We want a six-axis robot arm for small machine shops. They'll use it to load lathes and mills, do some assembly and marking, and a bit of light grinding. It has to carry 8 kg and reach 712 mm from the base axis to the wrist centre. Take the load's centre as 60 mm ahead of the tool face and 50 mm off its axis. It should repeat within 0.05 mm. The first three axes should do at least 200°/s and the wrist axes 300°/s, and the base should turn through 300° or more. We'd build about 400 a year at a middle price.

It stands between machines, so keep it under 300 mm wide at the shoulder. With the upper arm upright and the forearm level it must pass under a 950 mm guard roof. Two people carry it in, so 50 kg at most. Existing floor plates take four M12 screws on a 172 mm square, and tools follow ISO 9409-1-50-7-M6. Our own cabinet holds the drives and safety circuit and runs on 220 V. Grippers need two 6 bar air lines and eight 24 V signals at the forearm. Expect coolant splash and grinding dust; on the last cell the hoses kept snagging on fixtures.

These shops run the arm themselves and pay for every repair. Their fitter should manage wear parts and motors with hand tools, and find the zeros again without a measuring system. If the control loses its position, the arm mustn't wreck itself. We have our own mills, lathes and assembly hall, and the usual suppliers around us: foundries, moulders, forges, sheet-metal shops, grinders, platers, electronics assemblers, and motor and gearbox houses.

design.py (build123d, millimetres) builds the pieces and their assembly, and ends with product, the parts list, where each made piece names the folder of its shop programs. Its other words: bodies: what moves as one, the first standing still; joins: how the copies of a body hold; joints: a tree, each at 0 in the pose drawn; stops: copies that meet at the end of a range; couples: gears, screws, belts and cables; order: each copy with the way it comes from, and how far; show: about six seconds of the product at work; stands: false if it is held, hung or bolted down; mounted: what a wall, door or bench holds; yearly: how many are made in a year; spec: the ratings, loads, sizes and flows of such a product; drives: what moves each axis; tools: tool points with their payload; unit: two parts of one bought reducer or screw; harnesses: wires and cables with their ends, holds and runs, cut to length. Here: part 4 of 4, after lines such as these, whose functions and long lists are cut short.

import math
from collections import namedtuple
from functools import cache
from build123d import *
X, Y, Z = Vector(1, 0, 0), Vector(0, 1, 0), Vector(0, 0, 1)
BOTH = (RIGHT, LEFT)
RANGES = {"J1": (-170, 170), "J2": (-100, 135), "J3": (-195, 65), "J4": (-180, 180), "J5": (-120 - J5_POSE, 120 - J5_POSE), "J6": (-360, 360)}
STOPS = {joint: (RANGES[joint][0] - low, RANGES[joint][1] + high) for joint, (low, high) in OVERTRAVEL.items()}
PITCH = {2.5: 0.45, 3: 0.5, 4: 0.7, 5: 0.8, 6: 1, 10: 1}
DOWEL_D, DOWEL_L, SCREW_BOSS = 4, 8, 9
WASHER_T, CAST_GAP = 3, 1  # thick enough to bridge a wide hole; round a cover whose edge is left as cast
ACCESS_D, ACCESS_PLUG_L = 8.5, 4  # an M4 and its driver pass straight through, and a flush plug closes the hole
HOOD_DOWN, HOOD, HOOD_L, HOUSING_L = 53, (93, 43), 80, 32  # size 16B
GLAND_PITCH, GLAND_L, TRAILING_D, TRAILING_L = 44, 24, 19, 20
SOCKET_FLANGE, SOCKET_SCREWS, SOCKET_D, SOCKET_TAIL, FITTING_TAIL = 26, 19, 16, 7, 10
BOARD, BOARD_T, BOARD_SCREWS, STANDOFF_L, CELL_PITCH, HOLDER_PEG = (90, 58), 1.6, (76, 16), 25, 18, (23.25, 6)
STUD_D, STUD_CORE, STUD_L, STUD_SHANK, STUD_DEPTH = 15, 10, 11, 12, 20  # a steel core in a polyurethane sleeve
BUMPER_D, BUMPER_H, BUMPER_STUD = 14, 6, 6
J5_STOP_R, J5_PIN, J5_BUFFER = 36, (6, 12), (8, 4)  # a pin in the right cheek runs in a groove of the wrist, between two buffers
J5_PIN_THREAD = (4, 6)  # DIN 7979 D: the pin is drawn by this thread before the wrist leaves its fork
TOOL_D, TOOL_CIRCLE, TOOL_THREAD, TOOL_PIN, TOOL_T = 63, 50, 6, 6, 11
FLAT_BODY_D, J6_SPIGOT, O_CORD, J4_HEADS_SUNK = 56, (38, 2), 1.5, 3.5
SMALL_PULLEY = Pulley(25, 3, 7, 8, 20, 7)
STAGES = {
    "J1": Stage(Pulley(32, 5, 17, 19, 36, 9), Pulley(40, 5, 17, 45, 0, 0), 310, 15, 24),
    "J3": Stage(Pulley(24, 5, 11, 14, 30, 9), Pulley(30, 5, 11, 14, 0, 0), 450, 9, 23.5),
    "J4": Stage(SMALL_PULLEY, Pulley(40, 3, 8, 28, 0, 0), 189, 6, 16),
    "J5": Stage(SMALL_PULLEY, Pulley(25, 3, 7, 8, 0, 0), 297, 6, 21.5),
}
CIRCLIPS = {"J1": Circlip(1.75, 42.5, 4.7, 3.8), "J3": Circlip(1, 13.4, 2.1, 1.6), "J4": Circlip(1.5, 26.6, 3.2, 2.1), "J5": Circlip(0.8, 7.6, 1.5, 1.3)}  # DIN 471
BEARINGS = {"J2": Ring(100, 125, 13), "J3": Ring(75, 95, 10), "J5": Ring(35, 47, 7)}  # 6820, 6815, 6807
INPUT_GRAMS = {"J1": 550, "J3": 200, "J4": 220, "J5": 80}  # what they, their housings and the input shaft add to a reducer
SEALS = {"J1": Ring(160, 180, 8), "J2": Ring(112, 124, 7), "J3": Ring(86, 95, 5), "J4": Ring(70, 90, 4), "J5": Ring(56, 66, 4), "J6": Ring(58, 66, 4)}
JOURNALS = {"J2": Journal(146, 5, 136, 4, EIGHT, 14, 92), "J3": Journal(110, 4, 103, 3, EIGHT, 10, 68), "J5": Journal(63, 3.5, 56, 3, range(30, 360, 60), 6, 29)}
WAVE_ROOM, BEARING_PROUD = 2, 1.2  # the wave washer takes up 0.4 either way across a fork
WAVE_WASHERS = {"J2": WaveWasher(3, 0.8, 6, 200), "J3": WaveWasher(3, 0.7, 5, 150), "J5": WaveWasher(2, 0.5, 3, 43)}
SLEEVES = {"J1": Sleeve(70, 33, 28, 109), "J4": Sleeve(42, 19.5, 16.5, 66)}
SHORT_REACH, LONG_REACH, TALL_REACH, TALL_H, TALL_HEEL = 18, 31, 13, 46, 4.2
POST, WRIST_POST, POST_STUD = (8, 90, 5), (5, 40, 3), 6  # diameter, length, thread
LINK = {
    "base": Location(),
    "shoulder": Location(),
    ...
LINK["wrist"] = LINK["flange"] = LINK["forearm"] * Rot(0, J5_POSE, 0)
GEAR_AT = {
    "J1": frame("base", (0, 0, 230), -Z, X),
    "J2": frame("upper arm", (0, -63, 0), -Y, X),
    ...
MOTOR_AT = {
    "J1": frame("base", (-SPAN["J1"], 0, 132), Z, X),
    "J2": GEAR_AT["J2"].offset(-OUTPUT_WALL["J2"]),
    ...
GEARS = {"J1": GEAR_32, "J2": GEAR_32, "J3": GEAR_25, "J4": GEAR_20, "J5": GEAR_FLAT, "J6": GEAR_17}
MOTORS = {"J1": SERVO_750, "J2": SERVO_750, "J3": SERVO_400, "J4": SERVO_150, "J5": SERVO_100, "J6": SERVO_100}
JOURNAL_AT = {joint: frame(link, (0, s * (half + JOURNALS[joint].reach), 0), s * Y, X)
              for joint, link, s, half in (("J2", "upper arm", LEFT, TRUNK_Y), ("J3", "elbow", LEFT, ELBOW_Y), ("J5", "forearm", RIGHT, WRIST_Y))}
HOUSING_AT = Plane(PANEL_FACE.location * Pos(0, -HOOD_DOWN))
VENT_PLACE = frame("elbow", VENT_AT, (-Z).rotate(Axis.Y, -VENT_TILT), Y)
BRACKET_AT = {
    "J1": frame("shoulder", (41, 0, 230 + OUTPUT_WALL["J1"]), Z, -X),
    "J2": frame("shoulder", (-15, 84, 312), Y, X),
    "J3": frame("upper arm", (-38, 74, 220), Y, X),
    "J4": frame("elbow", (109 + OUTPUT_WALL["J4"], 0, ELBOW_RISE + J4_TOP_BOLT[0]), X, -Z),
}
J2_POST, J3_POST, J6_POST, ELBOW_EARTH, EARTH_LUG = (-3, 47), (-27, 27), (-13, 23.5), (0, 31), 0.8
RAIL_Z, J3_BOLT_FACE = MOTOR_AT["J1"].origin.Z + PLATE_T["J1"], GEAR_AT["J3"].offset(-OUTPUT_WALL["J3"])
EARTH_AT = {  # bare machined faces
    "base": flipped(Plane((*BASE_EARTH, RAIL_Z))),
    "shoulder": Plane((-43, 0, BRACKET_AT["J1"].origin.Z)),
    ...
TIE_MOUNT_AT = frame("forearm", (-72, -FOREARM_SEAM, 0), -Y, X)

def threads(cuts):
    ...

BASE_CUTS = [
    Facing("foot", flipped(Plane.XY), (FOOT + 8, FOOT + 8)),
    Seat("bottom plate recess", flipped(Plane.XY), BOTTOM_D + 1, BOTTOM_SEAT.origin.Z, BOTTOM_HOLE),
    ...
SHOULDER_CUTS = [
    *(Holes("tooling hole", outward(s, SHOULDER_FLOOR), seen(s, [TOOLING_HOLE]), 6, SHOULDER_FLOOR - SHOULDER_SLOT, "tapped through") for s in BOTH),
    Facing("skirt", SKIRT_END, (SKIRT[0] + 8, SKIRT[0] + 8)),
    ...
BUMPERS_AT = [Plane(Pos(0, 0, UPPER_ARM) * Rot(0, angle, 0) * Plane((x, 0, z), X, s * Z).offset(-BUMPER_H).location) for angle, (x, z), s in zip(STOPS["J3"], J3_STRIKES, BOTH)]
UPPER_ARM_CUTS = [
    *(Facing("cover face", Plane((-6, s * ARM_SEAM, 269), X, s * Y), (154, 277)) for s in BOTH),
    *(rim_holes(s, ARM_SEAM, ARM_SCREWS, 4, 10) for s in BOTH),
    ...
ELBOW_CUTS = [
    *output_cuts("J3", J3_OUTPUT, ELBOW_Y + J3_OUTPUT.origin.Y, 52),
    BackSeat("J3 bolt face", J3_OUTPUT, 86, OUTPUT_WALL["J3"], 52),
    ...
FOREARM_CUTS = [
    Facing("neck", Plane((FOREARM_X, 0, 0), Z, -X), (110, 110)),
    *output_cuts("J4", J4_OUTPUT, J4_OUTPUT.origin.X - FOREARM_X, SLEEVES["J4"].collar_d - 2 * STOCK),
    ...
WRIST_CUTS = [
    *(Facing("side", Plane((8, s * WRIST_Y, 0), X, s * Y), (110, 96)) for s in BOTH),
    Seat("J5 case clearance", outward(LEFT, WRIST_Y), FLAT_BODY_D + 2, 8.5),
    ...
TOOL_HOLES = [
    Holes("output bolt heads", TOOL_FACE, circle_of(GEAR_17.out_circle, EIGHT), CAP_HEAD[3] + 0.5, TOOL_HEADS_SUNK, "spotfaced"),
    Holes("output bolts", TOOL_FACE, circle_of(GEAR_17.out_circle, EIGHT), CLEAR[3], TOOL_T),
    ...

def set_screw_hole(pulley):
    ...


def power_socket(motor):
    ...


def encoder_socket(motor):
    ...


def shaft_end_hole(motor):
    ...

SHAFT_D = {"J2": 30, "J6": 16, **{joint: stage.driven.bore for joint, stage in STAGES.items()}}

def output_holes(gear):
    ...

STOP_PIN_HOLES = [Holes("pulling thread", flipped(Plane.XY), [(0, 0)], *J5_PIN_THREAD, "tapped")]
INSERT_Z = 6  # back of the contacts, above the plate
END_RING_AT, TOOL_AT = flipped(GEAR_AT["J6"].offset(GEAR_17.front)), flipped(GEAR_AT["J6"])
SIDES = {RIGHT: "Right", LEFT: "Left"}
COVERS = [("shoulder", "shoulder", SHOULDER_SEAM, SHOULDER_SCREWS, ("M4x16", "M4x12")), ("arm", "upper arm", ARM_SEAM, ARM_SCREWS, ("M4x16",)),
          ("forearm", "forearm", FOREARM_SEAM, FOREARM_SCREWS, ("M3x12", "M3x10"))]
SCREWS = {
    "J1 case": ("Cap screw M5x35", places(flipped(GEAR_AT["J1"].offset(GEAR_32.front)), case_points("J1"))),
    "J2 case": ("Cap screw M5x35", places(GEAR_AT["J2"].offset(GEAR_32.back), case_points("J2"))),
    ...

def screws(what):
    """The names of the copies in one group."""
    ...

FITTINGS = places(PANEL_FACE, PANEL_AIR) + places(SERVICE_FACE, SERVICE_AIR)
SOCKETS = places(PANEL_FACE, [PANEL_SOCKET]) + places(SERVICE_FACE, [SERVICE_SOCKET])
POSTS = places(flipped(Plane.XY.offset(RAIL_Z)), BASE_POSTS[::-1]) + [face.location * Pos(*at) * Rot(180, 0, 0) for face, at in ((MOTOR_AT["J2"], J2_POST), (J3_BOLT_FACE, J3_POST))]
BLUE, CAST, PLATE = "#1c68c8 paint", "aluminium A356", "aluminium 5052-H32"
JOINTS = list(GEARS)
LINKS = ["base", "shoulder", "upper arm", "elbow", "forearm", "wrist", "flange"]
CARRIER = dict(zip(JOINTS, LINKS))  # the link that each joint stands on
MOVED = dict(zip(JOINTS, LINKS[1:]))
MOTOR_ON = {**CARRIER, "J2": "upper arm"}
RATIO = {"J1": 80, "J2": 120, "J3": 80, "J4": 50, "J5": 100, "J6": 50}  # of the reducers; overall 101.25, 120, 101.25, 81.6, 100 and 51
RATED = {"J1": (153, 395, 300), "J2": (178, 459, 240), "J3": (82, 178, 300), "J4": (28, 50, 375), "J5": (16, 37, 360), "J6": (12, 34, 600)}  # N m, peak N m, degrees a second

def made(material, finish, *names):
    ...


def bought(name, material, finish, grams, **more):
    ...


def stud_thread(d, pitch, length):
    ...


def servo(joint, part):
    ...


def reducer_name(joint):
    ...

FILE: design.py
def motor_pulley(joint):
    return {"J4": "Wrist motor pulley-1", "J5": "Wrist motor pulley-2"}.get(joint, f"{joint} motor pulley-1")


CONNECTOR = "heavy-duty connector size 16B, 72 crimp contacts 10 A 250 V and a leading earth terminal on its frame, bulkhead housing with gasket and two levers, hood 2 x M25"
TRAILING = "screened trailing cable to the controller, 19 mm, made up with a brass gland M25x1.5"
FITTING = "bulkhead push-in air fitting M10x1 with sealing ring, for 4 mm hose"
HOLDER = "AA cell holder with solder pins and pull ribbon"
STANDARDS = {"Cap": "ISO4762", "Button": "ISO7380", "Countersunk": "ISO10642", "Set": "ISO4026"}
PIECES = {
    **made(CAST, BLUE, "Base", "Shoulder", "Upper arm", "Elbow", "Forearm", "Wrist", *(f"{s} {cover[0]} cover" for cover in COVERS for s in SIDES.values())),
    **made(PLATE, BLUE, "Saddle plate", "Service plate"),
    **made(PLATE, "aluminium", "Connector plate", "Battery hatch"),
    **made("mild steel S235", "zinc steel", "Bottom plate", *(f"{joint} motor plate" for joint in STAGES)),
    **made("steel DC01", "zinc steel", "Cable bracket", "Long cable bracket", "Tall cable bracket"),
    **made("rubber NBR", "#17478a rubber", *(f"{name} gasket" for name in ("Shoulder", "Arm", "Forearm", "Connector", "Hatch", "Service", "Bottom", "Saddle"))),
    **made("steel C45", "blackened steel", "Tool flange", "J1 seal ring", *(f"{joint} journal" for joint in JOURNALS)),
    **made("alloy steel 42CrMo4", "zinc steel", "Stop stud"),
    **made("aluminium 6061-T6", BLUE, "J6 adapter", "End ring"),
    **made("aluminium 7075-T6", "aluminium", *(f"{joint} input pulley" for joint in SLEEVES)),  # no stock pulley has the bore of a hollow shaft
    **{name: bought(f"timing pulley HTD {p.teeth}-{p.pitch}M, one flange, finish-bored {p.bore} H7 with keyway", "aluminium 7075-T6", "aluminium", grams, threads=threads([set_screw_hole(p)] * bool(p.hub_l)))
       for name, p, grams in (("J1 motor pulley", STAGES["J1"].driver, 95), ("J3 motor pulley", STAGES["J3"].driver, 43), ("Wrist motor pulley", SMALL_PULLEY, 13),
                              ("J3 input pulley", STAGES["J3"].driven, 50), ("J5 input pulley", STAGES["J5"].driven, 8))},
    **made("acetal (POM)", "white plastic", "J1 sleeve", "J4 sleeve"),
    **made("FR4", "green", "Battery board"),
    **{f"Servo {m.watts} W {part}": bought(f"AC servo motor {m.watts} W 220 V {m.amps} A 3000 rpm (6000 briefly), frame {m.frame}, with 24 V brake and 17-bit multi-turn encoder", material, finish, round(share * m.grams),
                                           threads=threads([shaft_end_hole(m)] * (part == "rotor")))
       for m in MOTORS.values() for part, material, finish, share in (("stator", "steel", "black paint", 0.55), ("rotor", "steel", "steel", 0.22), ("brake", "steel", "dark grey paint", 0.19), ("encoder", "PBT-GF30", "black plastic", 0.04))},
    **{f"{joint} {part}": bought(reducer_name(joint), "steel", BLUE if (joint, part) == ("J6", "reducer case") else "steel", round(share * gear.grams + more * INPUT_GRAMS.get(joint, 0)),
                                 threads=threads(output_holes(gear)) * (part == "reducer output"))
       for joint, gear in GEARS.items() for part, share, more in (("reducer case", 0.48, 0.35), ("reducer output", 0.34, 0.35), ("wave generator", 0.18, 0.1))},
    **{f"{joint} input bearing": bought(reducer_name(joint), "bearing steel 100Cr6", "steel", round(0.1 * grams)) for joint, grams in INPUT_GRAMS.items()},
    **{f"{joint} belt": bought(f"timing belt HTD {s.belt_l}-{s.driver.pitch}M-{s.belt_w}, glass cord", "rubber CR", "black rubber", round(s.belt_l * s.belt_w * s.driver.pitch / 1300)) for joint, s in STAGES.items()},
    **{f"{joint} bearing {ring} ring": bought(f"thin-section ball bearing 68{b.bore // 5:02}-2RS, {b.bore} x {b.d} x {b.width}", "bearing steel 100Cr6", "steel", round(share * grams))
       for (joint, b), grams in zip(BEARINGS.items(), (310, 150, 29)) for ring, share in (("inner", 0.35), ("outer", 0.65))},
    **{f"{joint} wave washer": bought(f"wave spring washer for a {BEARINGS[joint].d} mm bearing, strip {w.width} x {w.t}, {w.waves} waves, {w.newtons} N at {WAVE_ROOM} high", "spring steel", "blackened steel",
                                      round(BEARINGS[joint].d * w.width * w.t / 41, 1), flexible=True) for joint, w in WAVE_WASHERS.items()},
    **{f"{joint} circlip": bought(f"circlip DIN 471 {SHAFT_D[joint]} x {clip.t}", "spring steel", "blackened steel", round(clip.groove_d * clip.width * clip.t / 45, 1), flexible=True)
       for joint, clip in CIRCLIPS.items()},
    **{f"{joint} lip seal": bought(f"rotary shaft lip seal {s.bore} x {s.d} x {s.width} NBR, moulded to size", "rubber NBR", "black rubber", round(s.d * s.width / 30)) for joint, s in SEALS.items()},
    **{f"O-ring {gear.o_ring}": {"bought": f"ORING {gear.o_ring}x{O_CORD}", "material": "rubber NBR"} for gear in GEARS.values() if gear.o_ring},
    **{size: {"bought": f"{STANDARDS[size.split()[0]]} {size.split()[-1]}", "finish": "zinc steel"} for size, _ in SCREWS.values()},
    "Dowel": bought(f"diamond locating pin {DOWEL_D} x {DOWEL_L}, hardened and ground, shank p6, head e7", "steel", "steel", 0.6),
    "Washer": bought(f"hardened spacer washer 4.3 x 8 x {WASHER_T}", "steel", "blackened steel", 0.8),
    "Fitting nut": {"bought": "ISO4035 M10x1"},
    "Standoff": {"bought": f"STANDOFF M3x{STANDOFF_L}"},
    **{name: bought(f"round spacer M{thread} x {length} with a hexagon foot", "steel", "zinc steel", grams, threads=stud_thread(thread, PITCH[thread], POST_STUD))
       for name, (_, length, thread), grams in (("Cable post", POST, 35), ("Wrist post", WRIST_POST, 6))},
    "Tie mount": bought("heat-stabilised cable tie mount for an M3 screw", "PA6", "white plastic", 0.4),
    "Stop pin": bought("pull dowel DIN 7979 D {} m6 x {} with an M{} thread, hardened and ground".format(*J5_PIN, J5_PIN_THREAD[0]), "steel", "steel", 2, threads=threads(STOP_PIN_HOLES)),
    "Stud buffer": bought(f"polyurethane buffer sleeve {STUD_CORE} x {STUD_D} x {STUD_L}, 95 Shore A", "TPU", "light grey plastic", 1.3),
    "J3 bumper": bought(f"polyurethane bumper {BUMPER_D} x {BUMPER_H}, 95 Shore A, with a steel stud M4", "TPU", BLUE.replace("paint", "plastic"), 2, threads=stud_thread(4, PITCH[4], BUMPER_STUD)),
    "J5 buffer": bought("polyurethane buffer {} x {}, 95 Shore A".format(*J5_BUFFER), "TPU", "light grey plastic", 0.2),
    "Access plug": bought(f"ribbed flush sealing plug for an {ACCESS_D} mm hole", "LDPE", BLUE.replace("paint", "plastic"), 0.2),
    "Vent plug": bought("membrane vent plug M6", "PA6", "grey plastic", 1, threads=stud_thread(6, 1, 6)),
    "Cell holder": bought(HOLDER, "PA6", "black plastic", 5),
    "Pull ribbon": bought(HOLDER, "fabric", "white plastic", 0.1),
    "Lithium cell": bought("primary cell ER14505, size AA, 3.6 V 2.4 Ah", "steel", "#7a3fa0 plastic", 18),
    "Connector housing": bought(CONNECTOR, "aluminium A380", "#8c8c8c paint", 130),
    "Connector insert": bought(CONNECTOR, "PC V0", "light grey plastic", 110),
    "Connector lever": bought(CONNECTOR, "steel", "zinc steel", 25),
    "Connector hood": bought(CONNECTOR, "aluminium A380", "#8c8c8c paint", 190,
                             threads=[{"male": False, "d": 25, "pitch": 1.5, "from": [s * GLAND_PITCH / 2, 0, HOOD_L], "to": [s * GLAND_PITCH / 2, 0, HOOD_L - 8]} for s in BOTH]),
    "Cable gland": bought(TRAILING, "brass C360", "chrome", 45, threads=stud_thread(25, 1.5, 7)),
    "Trailing cable": bought(TRAILING, "PVC", "black rubber", 25),
    "Air fitting": bought(FITTING, "brass C360", "chrome", 12, threads=stud_thread(10, 1, FITTING_TAIL)),
    "Blue release collar": bought(FITTING, "acetal (POM)", "#1c68c8 plastic", 0.5),
    "Grey release collar": bought(FITTING, "acetal (POM)", "light grey plastic", 0.5),
    "Signal socket": bought("10-pin flanged circular socket, 16 mm, 30 V 2 A, with gasket and cap", "brass C360", "chrome", 22),
}
for name, cuts in {"Base": BASE_CUTS, "Shoulder": SHOULDER_CUTS, "Upper arm": UPPER_ARM_CUTS, "Elbow": ELBOW_CUTS, "Forearm": FOREARM_CUTS, "Wrist": WRIST_CUTS, "Tool flange": TOOL_HOLES}.items():
    PIECES[name]["threads"] = threads(cuts)

# ================================================================ Order of assembly
BODIES = {link: [] for link in LINKS}
O_RINGS = {"J1": "O-ring 75-1", "J2": "O-ring 75-2", "J3": "O-ring 56-1", "J6": "O-ring 22-1"}


def put(body, copies, *path, **more):
    """One step: the copies join a body, and would leave their place by these moves."""
    copies = [copies] if isinstance(copies, str) else list(copies)
    if body:
        BODIES.setdefault(body, []).extend(copies)
    if len(path) == 1:
        more.update({"from": path[0].normalized(), "travel": round(path[0].length)})
    elif path:
        more["path"] = list(path)
    return {"put": copies, **more}


def screw_in(body, what, travel=60, *then):
    return put(body, screws(what), Plane(SCREWS[what][1][0]).z_dir * travel, *then)


def unit(parts, *path):
    """The parts of a bought unit go in together; parts maps each to its body."""
    for copy, body in parts.items():
        BODIES.setdefault(body, []).append(copy)
    return put(None, parts, *path)


def group(name, steps, *path):
    return [{"group": name, "steps": steps}, put(None, "@" + name, *path)]


def servo_unit(joint, *path):
    return unit({servo(joint, part): f"{joint} rotor" if part == "rotor" else MOTOR_ON[joint] for part in ("stator", "rotor", "brake", "encoder")}, *path)


def input_body(joint):
    return f"{joint} input" if joint in STAGES else f"{joint} rotor"


def belt_motor(joint, *path):
    link, way = CARRIER[joint], MOTOR_AT[joint].z_dir
    steps = [servo_unit(joint), put(f"{joint} rotor", motor_pulley(joint), 50 * way), screw_in(f"{joint} rotor", f"{joint} pulley"),
             put(link, f"{joint} motor plate-1", 90 * way), screw_in(link, f"{joint} motor", 140)]
    return group(f"{joint} motor", steps, *path)


def reducer(joint, *path):
    way, moved = GEAR_AT[joint].z_dir, MOVED[joint]
    bearings = {f"{joint} input bearing-1": moved, f"{joint} input bearing-2": CARRIER[joint]} if joint in STAGES else {}
    steps = [unit({f"{joint} reducer case-1": CARRIER[joint], f"{joint} reducer output-1": moved, f"{joint} wave generator-1": input_body(joint), **bearings})]
    if joint in O_RINGS:
        steps.append(put(moved, O_RINGS[joint], -20 * way))
    if joint in STAGES:
        steps.append(put(input_body(joint), f"{joint} input pulley-1", 40 * way))
        steps.append(put(input_body(joint), f"{joint} circlip-1", 20 * way))
    return group(f"{joint} reducer", steps, *path)


def press_dowel(joint):  # into the bare link, on the bench, with a punch that holds it by its flanks and stops on the link's face
    return put(MOVED[joint], f"Dowel-{joint[1]}", 30 * GEAR_AT[joint].z_dir)


def journal(joint):
    way = JOURNAL_AT[joint].z_dir
    steps = [put(CARRIER[joint], f"{joint} journal-1"), unit({f"{joint} bearing inner ring-1": CARRIER[joint], f"{joint} bearing outer ring-1": MOVED[joint]}, -30 * way)]
    return [put(MOVED[joint], f"{joint} wave washer-1", 80 * way), *group(f"{joint} journal", steps, 80 * way), screw_in(CARRIER[joint], f"{joint} journal")]


def belt(joint, *path):  # drawn taut: the motor stands at the near end of its slots until the belt is on, and its plate is screwed tight last
    return put(CARRIER[joint], f"{joint} belt-1", *path)


def numbered(name, count):
    return [f"{name}-{k + 1}" for k in range(count)]


def closed(name, link, s):
    return [put(link, f"{name.title()} gasket-{BOTH.index(s) + 1}", 50 * s * Y), put(link, f"{SIDES[s]} {name} cover-1", 60 * s * Y),
            *(screw_in(link, what) for what in SCREWS if what.startswith(f"{SIDES[s]} {name} cover"))]


ORDER = [
    put("base", "Base-1"), screw_in("base", "Right plug"), screw_in("base", "Left plug"),
    *reducer("J1", 120 * Z), screw_in("base", "J1 case"), put("base", "J1 lip seal-1", 40 * Z), belt("J1", -40 * Z, 20 * X, -170 * Z),
    *belt_motor("J1", -26 * Z, 38 * X, -200 * Z), screw_in("base", "J1 motor plate", 170), put("base", numbered("Cable post", 2), -160 * Z),
    *group("shoulder", [put("shoulder", "Shoulder-1"), press_dowel("J1"), *(put("shoulder", copy, -60 * Z) for copy in ("J1 seal ring-1", "Stop stud-1", "Stud buffer-1", "J1 sleeve-1"))], 120 * Z),
    screw_in("shoulder", "J1 output", 290), put("shoulder", "Long cable bracket-1", 270 * Z), screw_in("shoulder", "J1 bracket", 270), screw_in("shoulder", "shoulder earth", 270),
    put("shoulder", "Saddle gasket-1", 230 * Z), put("shoulder", "Saddle plate-1", 230 * Z), screw_in("shoulder", "saddle plate", 230),
    screw_in("shoulder", "Right cheek plug"), screw_in("shoulder", "Left cheek plug"),
    *group("upper arm", [put("upper arm", "Upper arm-1"), press_dowel("J2"), *(put("upper arm", numbered(name, 3)[1:], -60 * Y) for name in ("Stop stud", "Stud buffer")),
                         *(put("upper arm", copy, 30 * at.z_dir) for copy, at in zip(numbered("J3 bumper", 2), BUMPERS_AT))], 220 * Z),
    put("shoulder", "J2 lip seal-1", -60 * Y), *reducer("J2", -90 * Y), screw_in("shoulder", "J2 case"), screw_in("upper arm", "J2 output", 190),
    put("upper arm", "Cable post-3", 170 * Y), servo_unit("J2", 200 * Y), screw_in("upper arm", "J2 motor", 180), screw_in("J2 rotor", "J2 shaft end"), *journal("J2"),
    put("shoulder", "Cable bracket-1", 50 * Y), screw_in("shoulder", "J2 bracket"),
    *group("elbow", [put("elbow", "Elbow-1"), press_dowel("J3"), put("elbow", "Vent plug-1", 30 * VENT_PLACE.z_dir)], 160 * Z),
    put("upper arm", "J3 lip seal-1", -60 * Y), *reducer("J3", -90 * Y), screw_in("upper arm", "J3 case"), screw_in("elbow", "J3 output", 180), screw_in("elbow", "elbow earth", 170),
    *belt_motor("J3", -170 * Y), put("upper arm", "J3 belt-1", in_place="threaded"), screw_in("upper arm", "J3 motor plate"),
    *belt_motor("J4", 39.5 * Z, 180 * X), belt("J4", 8.5 * X, 19 * Z, 70 * X), *reducer("J4", 70 * X), screw_in("elbow", "J4 case"), put("elbow", "J4 lip seal-1", 40 * X),
    put("elbow", numbered("Washer", 2), -130 * X), screw_in("elbow", "J4 motor plate", 130), put("elbow", numbered("Access plug", 2), -20 * X),
    put("elbow", "Cable post-4", 170 * Y), *journal("J3"),
    put("upper arm", "Cable bracket-2", 50 * Y), screw_in("upper arm", "J3 bracket"), screw_in("upper arm", "upper arm earth"),
    *group("forearm", [put("forearm", "Forearm-1"), press_dowel("J4"), put("forearm", "J4 sleeve-1", -40 * X)], 90 * X),
    put("forearm", "Tall cable bracket-1", 60 * X - 14 * Z, 100 * Y), screw_in("forearm", "J4 output", 290), put("forearm", numbered("Access plug", 8)[2:], 150 * X),
    *group("wrist", [put("wrist", "Wrist-1"), press_dowel("J5"), put("wrist", "J5 lip seal-1", 20 * Y), put("wrist", numbered("J5 buffer", 2), -20 * Y)], 120 * X),
    *reducer("J5", 60 * Y), screw_in("forearm", "J5 case"), screw_in("wrist", "J5 output", 120), put("forearm", "Stop pin-1", -30 * Y),
    *belt_motor("J5", 130 * Y), put("forearm", "J5 belt-1", in_place="threaded"), screw_in("forearm", "J5 motor plate"),
    *group("J6 motor", [put("wrist", "J6 adapter-1"), put("wrist", "Wrist post-1", -20 * TOOL_AT.z_dir), servo_unit("J6", -70 * TOOL_AT.z_dir), screw_in("wrist", "J6 motor", 100)], 110 * TOOL_AT.z_dir),
    *reducer("J6", 40 * TOOL_AT.z_dir), screw_in("J6 rotor", "J6 shaft end"),
    *group("end ring", [put("wrist", "End ring-1"), put("wrist", "J6 lip seal-1", -20 * TOOL_AT.z_dir)], 40 * TOOL_AT.z_dir),
    screw_in("wrist", "J6 case"), *group("tool flange", [put("flange", "Tool flange-1"), press_dowel("J6")], 30 * TOOL_AT.z_dir), screw_in("flange", "J6 output"),
    *journal("J5"), put("forearm", "Tie mount-1", -30 * Y), screw_in("forearm", "tie mount"), screw_in("forearm", "forearm earth"),
    put("forearm", "Service gasket-1", 40 * Z),
    *group("service plate", [put("forearm", "Service plate-1"), *(unit({f"Air fitting-{k + 2}": "forearm", f"Grey release collar-{k}": "forearm"}, 30 * Z) for k in (1, 2)),
                             put("forearm", ["Fitting nut-3", "Fitting nut-4"], -20 * Z), put("forearm", "Signal socket-2", 30 * Z), screw_in("forearm", "forearm socket")], 40 * Z),
    screw_in("forearm", "service plate"),
    put("base", "Connector gasket-1", -40 * X),
    *group("connector plate", [
        put("base", "Connector plate-1"), put("base", numbered("Standoff", 4), -40 * X),
        *group("battery board", [put("base", "Battery board-1"), *(put("base", [f"Cell holder-{k}", f"Pull ribbon-{k}"], -30 * X) for k in (1, 2))], 40 * X), screw_in("base", "board"),
        put("base", ["Connector housing-1", "Connector insert-1", *numbered("Connector lever", 2)], -40 * X), screw_in("base", "housing", 11),
        *(put("base", [f"Air fitting-{k}", f"Blue release collar-{k}"], -70 * X) for k in (1, 2)),
        put("base", numbered("Fitting nut", 2), 12 * X), put("base", "Signal socket-1", -70 * X), screw_in("base", "base socket")], -70 * X),
    screw_in("base", "connector plate"),
    put("base", numbered("Lithium cell", 2), -50 * X), put("base", "Hatch gasket-1", -40 * X), put("base", "Battery hatch-1", -40 * X), screw_in("base", "hatch"),
    screw_in("base", "base earth", 150), put("base", "Bottom gasket-1", -40 * Z), put("base", "Bottom plate-1", -40 * Z), screw_in("base", "bottom plate"),
    *(step for name, link, *_ in COVERS for s in BOTH for step in closed(name, link, s)),
    *group("controller cable", [put("base", "Connector hood-1"), *(put("base", [f"Cable gland-{k}", f"Trailing cable-{k}"], -70 * X) for k in (1, 2))], -60 * X),
]

JOINS = [
    ["Stop stud-1", "Shoulder-1", "press"], ["Stop stud-2", "Upper arm-1", "press"], ["Stop stud-3", "Upper arm-1", "press"],
    ["J1 sleeve-1", "Shoulder-1", "press"], ["J4 sleeve-1", "Forearm-1", "press"],
    ["J1 seal ring-1", "Shoulder-1", "press"], ["Stop pin-1", "Forearm-1", "press"],
    *([f"Stud buffer-{k}", f"Stop stud-{k}", "press"] for k in (1, 2, 3)),
    *([copy, "Wrist-1", "press"] for copy in numbered("J5 buffer", 2)),
    *([copy, "Elbow-1" if k < 2 else "Forearm-1", "press"] for k, copy in enumerate(numbered("Access plug", 8))),
    *([f"{joint} lip seal-1", f"{seat}-1", "press"] for joint, seat in zip(JOINTS, ("Base", "Shoulder", "Upper arm", "Elbow", "Wrist", "End ring"))),
    *([f"Dowel-{joint[1]}", f"{link}-1", "press"] for joint, link in zip(JOINTS, ("Shoulder", "Upper arm", "Elbow", "Forearm", "Wrist", "Tool flange"))),  # p6 in H7, up to 0.02 tight, with retaining compound
    *([f"{joint} bearing inner ring-1", f"{joint} journal-1", "press"] for joint in JOURNALS),
    *([standoff, "Connector plate-1", "press"] for standoff in numbered("Standoff", 4)),  # clinched
    *([f"Cell holder-{k}", "Battery board-1", "solder"] for k in (1, 2)),
    *([f"Lithium cell-{k}", f"Cell holder-{k}", "snap"] for k in (1, 2)),
]

# ================================================================ Motion
AXES = {"J1": Z, "J2": Y, "J3": Y, "J4": X, "J5": Y, "J6": TOOL_AT.z_dir}


def hinge(name, on_body, moves, plane, joint, **more):
    return {"name": name, "type": "hinge", "on": on_body, "moves": moves, "at": plane.origin, "axis": AXES[joint], **more}


def input_ratio(joint):
    """Turns of the wave generator, against the link that carries its motor, for one turn of the joint."""
    return {"J2": RATIO["J2"], "J5": -RATIO["J5"]}.get(joint, RATIO[joint] + 1)


# ================================================================ Harness
# Drives, brake outputs and the two-channel stop circuit are in the controller's cabinet. In the base connector the motors have places 1 to 36, the encoders 43 to 72:
#   U, V, W, PE   its servo drive, 220 V, 1.1 to 4.2 A and three times that at peak   four PTFE wires to the motor's power socket
#   brake         its brake output, 24 V, 0.3 to 0.5 A, off at a stop                 two wires to the same socket
#   encoder       its drive's 5 V, 0.1 A, and RS-485                                   two screened pairs to the encoder's socket; the screens have a contact in every plug
# The connector's leading earth terminal bonds its housing and the plate, and goes to the base in 2.5 mm2. From there a lead of its own runs from link to link: 0.08 ohm to the wrist.
# The fused battery board gives each encoder 3.4 V, 0.1 mA. Ten user wires (eight signals, 24 V and 0 V, 0.5 A) and two hoses (0.6 MPa) run from base to forearm. All wires are insulated for 600 V.
# The trunk is drawn in from below as the arm grows, and lies in a loose braid wherever it moves. The J2, J3 and J6 motors and both signal sockets get short leads on the bench,
# which plug into it under the covers. To change the J1 belt, the motor is lowered, the trunk's base end is freed, and the belt passes over the connector's insert.
ROBOT_WIRE, BRAID = "PTFE torsion 600 V", {"cover": "braid"}
POWER_LINK, SIGNAL_LINK = "Micro-Fit 2x3", "DF11 8"
J3_POWER_LINK, J3_SIGNAL_LINK = "Micro-Fit 2x4", "DF11 10"  # two places more than the J2 plugs beside them, so that they don't mate with those
USER_LINK = "DF11 10"  # eight signals, 24 V and 0 V


def spot(link, *point):
    return (LINK[link] * Pos(*point)).position


def plug(joint, part, by, mouth):
    at = MOTOR_AT[joint]
    return {"on": servo(joint, part), "by": by, "at": at.from_local_coords(mouth(MOTORS[joint])), "out": at.y_dir, "row": at.z_dir, "keyed": "by the length of its branch"}


def tail(copy, by, place, depth, **more):
    at = Plane(place)
    return {"on": copy, "by": by, "at": at.offset(-depth).origin, "out": -at.z_dir, "row": at.x_dir, **more}


def tie(copy, plane, point, along, **more):
    return {"tie": copy, "at": plane.from_local_coords(point), "along": plane.from_local_coords(along) - plane.origin, **more}


def run(start, length, end, link, *points, **more):
    return {"via": [start, length, *(spot(link, *p) for p in points), end], **more}


def earth_lug(link, out):
    screw = screws(f"{link} earth")[0]
    return {"on": screw, "by": "ring M4", "at": EARTH_AT[link].origin, "out": out.normalized(), "row": EARTH_AT[link].z_dir, "after": screw}


def motor_plugs(joint, **more):
    return {f"{joint} power": {**plug(joint, "stator", POWER_LINK, power_socket), **more}, f"{joint} encoder": {**plug(joint, "encoder", "JST GH 7", encoder_socket), **more}}


PLUG_PAIRS = {  # the lead that plugs into the trunk, housing, link, place, the way that lead leaves, row
    "J2 link power": ("J2 lead", POWER_LINK, "upper arm", (-58, 86, 182), -Z, X),
    "J2 link encoder": ("J2 lead", SIGNAL_LINK, "upper arm", (-58, 100, 182), -Z, X),
    "J3 link power": ("J3 lead", J3_POWER_LINK, "upper arm", (16, 86, 182), -Z, X),
    "J3 link encoder": ("J3 lead", J3_SIGNAL_LINK, "upper arm", (16, 100, 182), -Z, X),
    "J6 link power": ("Wrist", POWER_LINK, "forearm", (-116, -53, 5), X, Z),
    "J6 link encoder": ("Wrist", SIGNAL_LINK, "forearm", (-116, -53, -8), X, Z),
    "user link 1": ("Socket lead 1", USER_LINK, "base", (-120, 14, 83), -Y, Z),
    "user link 2": ("Socket lead 2", USER_LINK, "forearm", (-150, 28, 4), Z, X),
}


def halves(harness):
    """The halves of the plug pairs that belong to one harness."""
    return {name: {"by": by, "body": link, "at": spot(link, *at), "out": out if harness == lead else -out, "row": row,
                   "mates": f"{'Arm' if harness == lead else lead}.{name}", "keyed": "by its number of places" if link == "upper arm" else "by the length of its branch"}
            for name, (lead, by, link, at, out, row) in PLUG_PAIRS.items() if harness in ("Arm", lead)}


def motor_cores(joint):
    """Net, source, place in the motor's plugs, wire and amps. The wrist is earthed through its motor, from the forearm."""
    motor, n = MOTORS[joint], JOINTS.index(joint)
    size, brake = {80: ("AWG20", 0.5), 60: ("AWG22", 0.4), 40: ("AWG24", 0.3)}[motor.frame]
    power = [(f"{joint}_U", size, "red", motor.amps), (f"{joint}_V", size, "white", motor.amps), (f"{joint}_W", size, "black", motor.amps),
             ("PE", "AWG20" if joint == "J6" else size, "green-yellow", 0), (f"{joint}_BRK+", "AWG26", "yellow", brake), (f"{joint}_BRK-", "AWG26", "blue", brake)]
    return [*((net, "forearm earth.1" if (joint, net) == ("J6", "PE") else f"controller.{6 * n + k}", f"power.{k}", f"{awg} {ROBOT_WIRE} {colour}", amps)
              for k, (net, awg, colour, amps) in enumerate(power, 1)),
            (f"BAT{n + 1}", f"battery.{2 * n + 1}", "encoder.3", f"AWG28 {ROBOT_WIRE} brown", 0.001), ("GND", f"battery.{2 * n + 2}", "encoder.4", f"AWG28 {ROBOT_WIRE} black", 0.001)]


def encoder_pairs(joint, start, end):
    """Supply and data, each in its screen; both drains are crimped into one contact."""
    first = 43 + 5 * JOINTS.index(joint)
    source = {place: first + k if start == "controller" else place for k, place in enumerate((1, 2, 5, 6, 7))}
    return [{"kind": "2x0.14 screened twisted pair with drain, PTFE torsion robot cable 600 V", "d": 2.2, "from": start, "to": end,
             "cores": [[f"{joint}_{net}", str(source[place]), str(place), colour, amps] for net, place, colour, amps in (*pair, ("SCREEN", 7, "bare 0.07 mm2", 0))]}
            for pair in ((("5V", 1, "orange", 0.1), ("0V", 2, "grey", 0.1)), (("SD+", 5, "blue", 0.05), ("SD-", 6, "white", 0.05)))]


def motor_lead(name, joint, after, holds, runs):
    return {"name": name, "after": after, "ends": {**halves(name), **motor_plugs(joint, after=servo(joint, "stator"))}, "holds": holds, "runs": runs,
            "wires": [[net, f"{joint} link {place}", f"{joint} {place}", *rest] for net, _, place, *rest in motor_cores(joint)],
            "cables": encoder_pairs(joint, f"{joint} link encoder", f"{joint} encoder")}


def user_wires(start, end):
    return [[f"USER{k}", f"{start}.{k}", f"{end}.{k}", f"AWG28 {ROBOT_WIRE} violet", 0.5] for k in range(1, 11)]


def socket_lead(k, after, length, link, *points):
    name, copy = f"Socket lead {k}", f"Signal socket-{k}"
    return {"name": name, "after": after, "ends": {**halves(name), f"user {k}": tail(copy, "solder", SOCKETS[k - 1], SOCKET_TAIL, pitch=1.5, after=copy)},
            "runs": [run(f"user {k}", length, f"user link {k}", link, *points)], "wires": user_wires(f"user {k}", f"user link {k}")}


REACHES = {joint: f"{joint} link" if f"{joint} link power" in PLUG_PAIRS else joint for joint in JOINTS}
WIRED = screws("connector plate")[0]
HARNESSES = [{
    "name": "Arm", "after": WIRED,
    "ends": {
        "controller": tail("Connector housing-1", "heavy-duty 72", HOUSING_AT.location, -INSERT_Z, drawn="Connector insert-1", amps=10),
        "earth terminal": tail("Connector insert-1", "ferrule", HOUSING_AT.location * Pos(-36, 0), -INSERT_Z, after="Connector insert-1"),
        "battery": {"board": "Battery board-1", "ref": "J1"},
        **{f"{link} earth": earth_lug(link, out) for link, out in zip(EARTH_AT, (Y - 0.3 * X, X - 1.3 * Y, Z - X, -0.6 * X - Z, -X))},
        **{name: end for joint in ("J1", "J4", "J5") for name, end in motor_plugs(joint).items()}, **halves("Arm"),
        **{f"air {k}": tail(f"Air fitting-{k}", "fitting", place, FITTING_TAIL, after=f"Air fitting-{k}") for k, place in enumerate(FITTINGS, 1)},
    },

    "holds": {
        "box": {"at": Vector(-76, 52, 60), "along": X + 0.4 * Y + 0.8 * Z},
        "services": {"at": Vector(-96, 50, 102), "along": X},
        "base": {"at": Vector(-20, 74, 100), "along": X},
        "below J1": tie("Cable post-1", Plane(POSTS[0]), (0, -12, 80), 0.4 * X + Z),
        "hoses": tie("Cable post-2", Plane(POSTS[1]), (0, 8.5, 80), 0.4 * X + Z),
        "above J1": tie("Long cable bracket-1", BRACKET_AT["J1"], (LONG_REACH + 10, 0, 8), Z, after=screws("J1 bracket")[0]),
        "before J2": tie("Cable bracket-1", BRACKET_AT["J2"], (SHORT_REACH + 8.5, -8, 21), -Y),
        "after J2": tie("Cable post-3", MOTOR_AT["J2"], (J2_POST[0] + 10.5, J2_POST[1] - 6.5, -83), Z),
        "cheek": {"at": spot("upper arm", -20, 72, 184), "along": Y + 0.5 * Z},
        "before J3": tie("Cable bracket-2", BRACKET_AT["J3"], (SHORT_REACH + 6.5, -8, 21), -Y),
        "before J4": tie("Cable post-4", J3_BOLT_FACE, (J3_POST[0] + 2, J3_POST[1] + 12, -82), Vector(-0.55, 0.2, 0.8)),
        "after J4": tie("Tall cable bracket-1", BRACKET_AT["J4"], (TALL_REACH + 5.5, 0, 36), Z),
    },
    "runs": [
        run("controller", 135, "box", "base", (-122, 18, 38), (-104, 48, 34)),
        run("earth terminal", 120, "box", "base", (-110, 50, 48)),
        run("box", 80, "base", "base"),
        run("air 1", 280, "hoses", "base", (-117, 15, 94), (-118, -36, 72), (-80, -52, 66), (-10, -72, 92)),
        run("air 2", 260, "hoses", "base", (-121, -2, 92), (-120, -40, 66), (-80, -52, 60), (-10, -72, 86)),
        run("hoses", 335, "above J1", "base", (36, -58, 24), (26, -20, 24), (0, -6, 70), (-4, -4, 110)),
        run("user link 1", 65, "services", "base"),
        run("battery", 100, "services", "base", (-120, 8, 110), (-114, 40, 108)),
        run("services", 100, "base", "base", (-70, 52, 104)),
        run("base", 95, "base earth", "base", (14, 84, 112), (36, 78, 130)),
        run("base", 90, "J1 power", "base", (2, 54, 96), (-16, 32, 78)),
        run("base", 130, "J1 encoder", "base", (0, 54, 70), (-30, 30, 28)),
        run("base", 60, "below J1", "base"),
        run("below J1", 340, "above J1", "base", (38, 60, 24), (32, 20, 22), (6, 2, 60), (2, 2, 110), **BRAID),
        run("above J1", 85, "shoulder earth", "shoulder", (0, -12, 266), (-10, -32, 254)),
        run("above J1", 150, "before J2", "shoulder", (3, 7, 263), (3, 28, 269), (8, 62, 261), (9, 92, 286), **BRAID),
        run("before J2", 190, "after J2", "upper arm", (-22, 108, -20), (-4, 96, 24), (5, 65, 36), **BRAID),
        run("after J2", 190, "cheek", "upper arm", (2, 4, 66), (-8, 25, 120), (-18, 48, 165), **BRAID),
        *(run("cheek", length, f"{joint} link {what}", "upper arm", (x, y, 203)) for joint, x in (("J2", -44), ("J3", 3)) for what, y, length in (("power", 86, 60), ("encoder", 100, 75))),
        run("cheek", 50, "upper arm earth", "upper arm"),
        run("cheek", 55, "before J3", "upper arm", **BRAID),
        run("before J3", 260, "before J4", "elbow", (8, 100, -60), (18, 96, -15), (4, 74, 14), (-8, 54, 24), **BRAID),
        run("before J4", 115, "J4 power", "elbow", (-32, 14, 56), (-16, 14, 64), (-4, 22, 46)),
        run("before J4", 145, "J4 encoder", "elbow", (-36, 8, 46), (-50, 0, 36), (-50, 18, 28), (-42, 22, 18)),
        run("before J4", 140, "elbow earth", "elbow", (-40, 4, 48), (-42, -26, 26), (-22, -42, 6)),
        run("before J4", 228, "after J4", "elbow", (-34, 6, 42), (-8, -6, 44), (45, 1, 43.8), (115, 1, 43), **BRAID),
        run("before J4", 319, "air 3", "forearm", (-364, 0, 4), (-352, -25, 4), (-322, -20, 2), (-295, -6, -1), (-270, -5, -1), (-240, -5, -2), (-200, -6, -3), (-164, -12, 4)),
        run("before J4", 324, "air 4", "forearm", (-362, 4, -2), (-356, -12, -12), (-330, -6, -14), (-298, 2, -6), (-270, 2, -4), (-240, 2, -4), (-200, -1, -6), (-150, -10, 4)),
        run("after J4", 60, "user link 2", "forearm", (-155, 14, -14)),
        run("after J4", 65, "J5 power", "forearm", (-155, 2, -12)),
        run("after J4", 80, "J5 encoder", "forearm", (-152, -18, -12)),
        run("after J4", 85, "J6 link power", "forearm", (-148, -25, 5)),
        run("after J4", 85, "J6 link encoder", "forearm", (-148, -25, -4)),
        run("after J4", 115, "forearm earth", "forearm", (-150, -28, 12), (-130, -52, 18)),
    ],
    "wires": [
        *([net, source, f"{REACHES[joint]} {place}", *rest] for joint in JOINTS for net, source, place, *rest in motor_cores(joint)),
        ["PE", "earth terminal.1", "base earth.1", "2.5 mm2 flex 600 V green-yellow", 0],
        *(["PE", f"{a} earth.1", f"{b} earth.1", f"AWG18 {ROBOT_WIRE} green-yellow", 0] for a, b in zip(LINKS, list(EARTH_AT)[1:])),
        *user_wires("user link 1", "user link 2"),
    ],
    "cables": [
        *(pair for joint in JOINTS for pair in encoder_pairs(joint, "controller", f"{REACHES[joint]} encoder")),
        *({"kind": "PU hose 4x2.5", "d": 4, "from": f"air {k}", "to": f"air {k + 2}"} for k in (1, 2)),
    ],
},
    motor_lead("J2 lead", "J2", WIRED, {"post": tie("Cable post-3", MOTOR_AT["J2"], (J2_POST[0], J2_POST[1] + 7, -42), -0.6 * X - Z)}, [
        run("J2 power", 100, "post", "upper arm", (42, -8, 45), (20, -26, 54)),
        run("J2 encoder", 145, "post", "upper arm", (34, 40, 40), (30, -14, 50), (14, -27, 54)),
        run("post", 195, "J2 link power", "upper arm", (-35, 35, 100), (-32, 66, 160), (-45, 84, 160), **BRAID),
        run("post", 210, "J2 link encoder", "upper arm", (-28, 35, 100), (-26, 66, 158), (-40, 96, 158), **BRAID)]),
    motor_lead("J3 lead", "J3", WIRED, {}, [
        run("J3 power", 170, "J3 link power", "upper arm", (10, -5, 148), (6, 38, 156), (-9, 66, 166), (0, 84, 160), **BRAID),
        run("J3 encoder", 130, "J3 link encoder", "upper arm", (4, 38, 160), (-15, 66, 158), (-2, 96, 158), **BRAID)]),
    motor_lead("Wrist", "J6", screws("tie mount")[0], {
        "before J5": tie("Tie mount-1", TIE_MOUNT_AT, (0, 0, 6.8), X),
        "after J5": tie("Wrist post-1", MOTOR_AT["J6"], (J6_POST[0] + 5.5, J6_POST[1] + 2, -30), Z, after=servo("J6", "stator"))}, [
        run("J6 link power", 38, "before J5", "forearm"),
        run("J6 link encoder", 43, "before J5", "forearm"),
        run("before J5", 112, "after J5", "forearm", (-24, -57, -6), (-5, -42, -7), (4, -27, -8), **BRAID),
        run("after J5", 70, "J6 power", "wrist", (45, -25, 3), (30, -24, 20)),
        run("after J5", 125, "J6 encoder", "wrist", (44, -25, 3), (28, -27, 19), (4, -27, 28), (-12, -22, 24))]),
    socket_lead(1, WIRED, 55, "base", (-122, -16, 90)),
    socket_lead(2, screws("service plate")[0], 55, "forearm"),
]

product = {
    "name": "Six-axis industrial robot arm, 8 kg, 712 mm",
    "yearly": 400,
    "pieces": PIECES,
    "bodies": BODIES,
    "joins": JOINS,
    "joints": [  # the controller also keeps the forearm off the base, which it would meet near J2 135 with J3 at 0
        *(hinge(joint, CARRIER[joint], MOVED[joint], GEAR_AT[joint], joint, range=RANGES[joint]) for joint in JOINTS),
        *(hinge(f"{joint} input", CARRIER[joint], f"{joint} input", GEAR_AT[joint], joint) for joint in STAGES),
        *(hinge(f"{joint} rotor", MOTOR_ON[joint], f"{joint} rotor", MOTOR_AT[joint], joint) for joint in JOINTS),
    ],
    "stops": [
        {"joint": joint, "at": end, "between": pair} for joint, pairs in {
            "J1": [["Stud buffer-1", "Base-1"]] * 2,
            "J2": [["Stud buffer-2", "Shoulder-1"], ["Stud buffer-3", "Shoulder-1"]],
            "J3": [["J3 bumper-1", "Elbow-1"], ["J3 bumper-2", "Forearm-1"]],
            "J5": [["J5 buffer-1", "Stop pin-1"], ["J5 buffer-2", "Stop pin-1"]],
        }.items() for end, pair in zip(STOPS[joint], pairs)
    ],
    "couples": [
        *({"follows": input_body(joint), "drive": joint, "ratio": input_ratio(joint), "between": [f"{joint} wave generator-1", f"{joint} reducer output-1"], "unit": True} for joint in JOINTS),
        *({"follows": f"{joint} rotor", "drive": f"{joint} input", "between": [motor_pulley(joint), f"{joint} input pulley-1"], "belt": f"{joint} belt-1"} for joint in STAGES),
    ],
    "drives": [{"joint": joint, "by": [servo(joint, "stator"), servo(joint, "rotor")], "rated": rated, "peak": peak, "speed": speed, "brake": True} for joint, (rated, peak, speed) in RATED.items()],
    "tools": [{"on": "Tool flange-1", "at": TOOL_AT.offset(TOOL_T).origin, "payload_kg": 8}],
    "harnesses": HARNESSES,
    "order": ORDER,
    "show": [
        {"move": {"J1": -70, "J2": 25, "J3": -10, "J5": 55}, "seconds": 1},
        {"move": {"J2": 55, "J3": -5, "J5": 20, "J6": 90}, "seconds": 0.8},
        {"move": {"J2": 5, "J3": -30, "J5": 30}, "seconds": 0.8},
        {"move": {"J1": 20, "J2": -20, "J4": 150, "J5": -70, "J6": -120}, "seconds": 1.2},
        {"move": {"J1": 105, "J2": 50, "J3": -15, "J4": 0, "J5": 35, "J6": 180}, "seconds": 1.4},
        {"move": {joint: 0 for joint in JOINTS}, "seconds": 1.2},
    ],
    "stands": False,
    "mounted": ["Base-1"],
    "spec": {
        "grams": 43000,
        "volts": 220,
        "mates": [["Tool flange-1", "PCD 50"], ["Base-1", "holes 172"]],
        "flows": [{"of": "air", "bar": 6, "in": inlet.position, "out": outlet.position, "bore": 2.5} for inlet, outlet in zip(FITTINGS[:2], FITTINGS[2:])],
    },
}
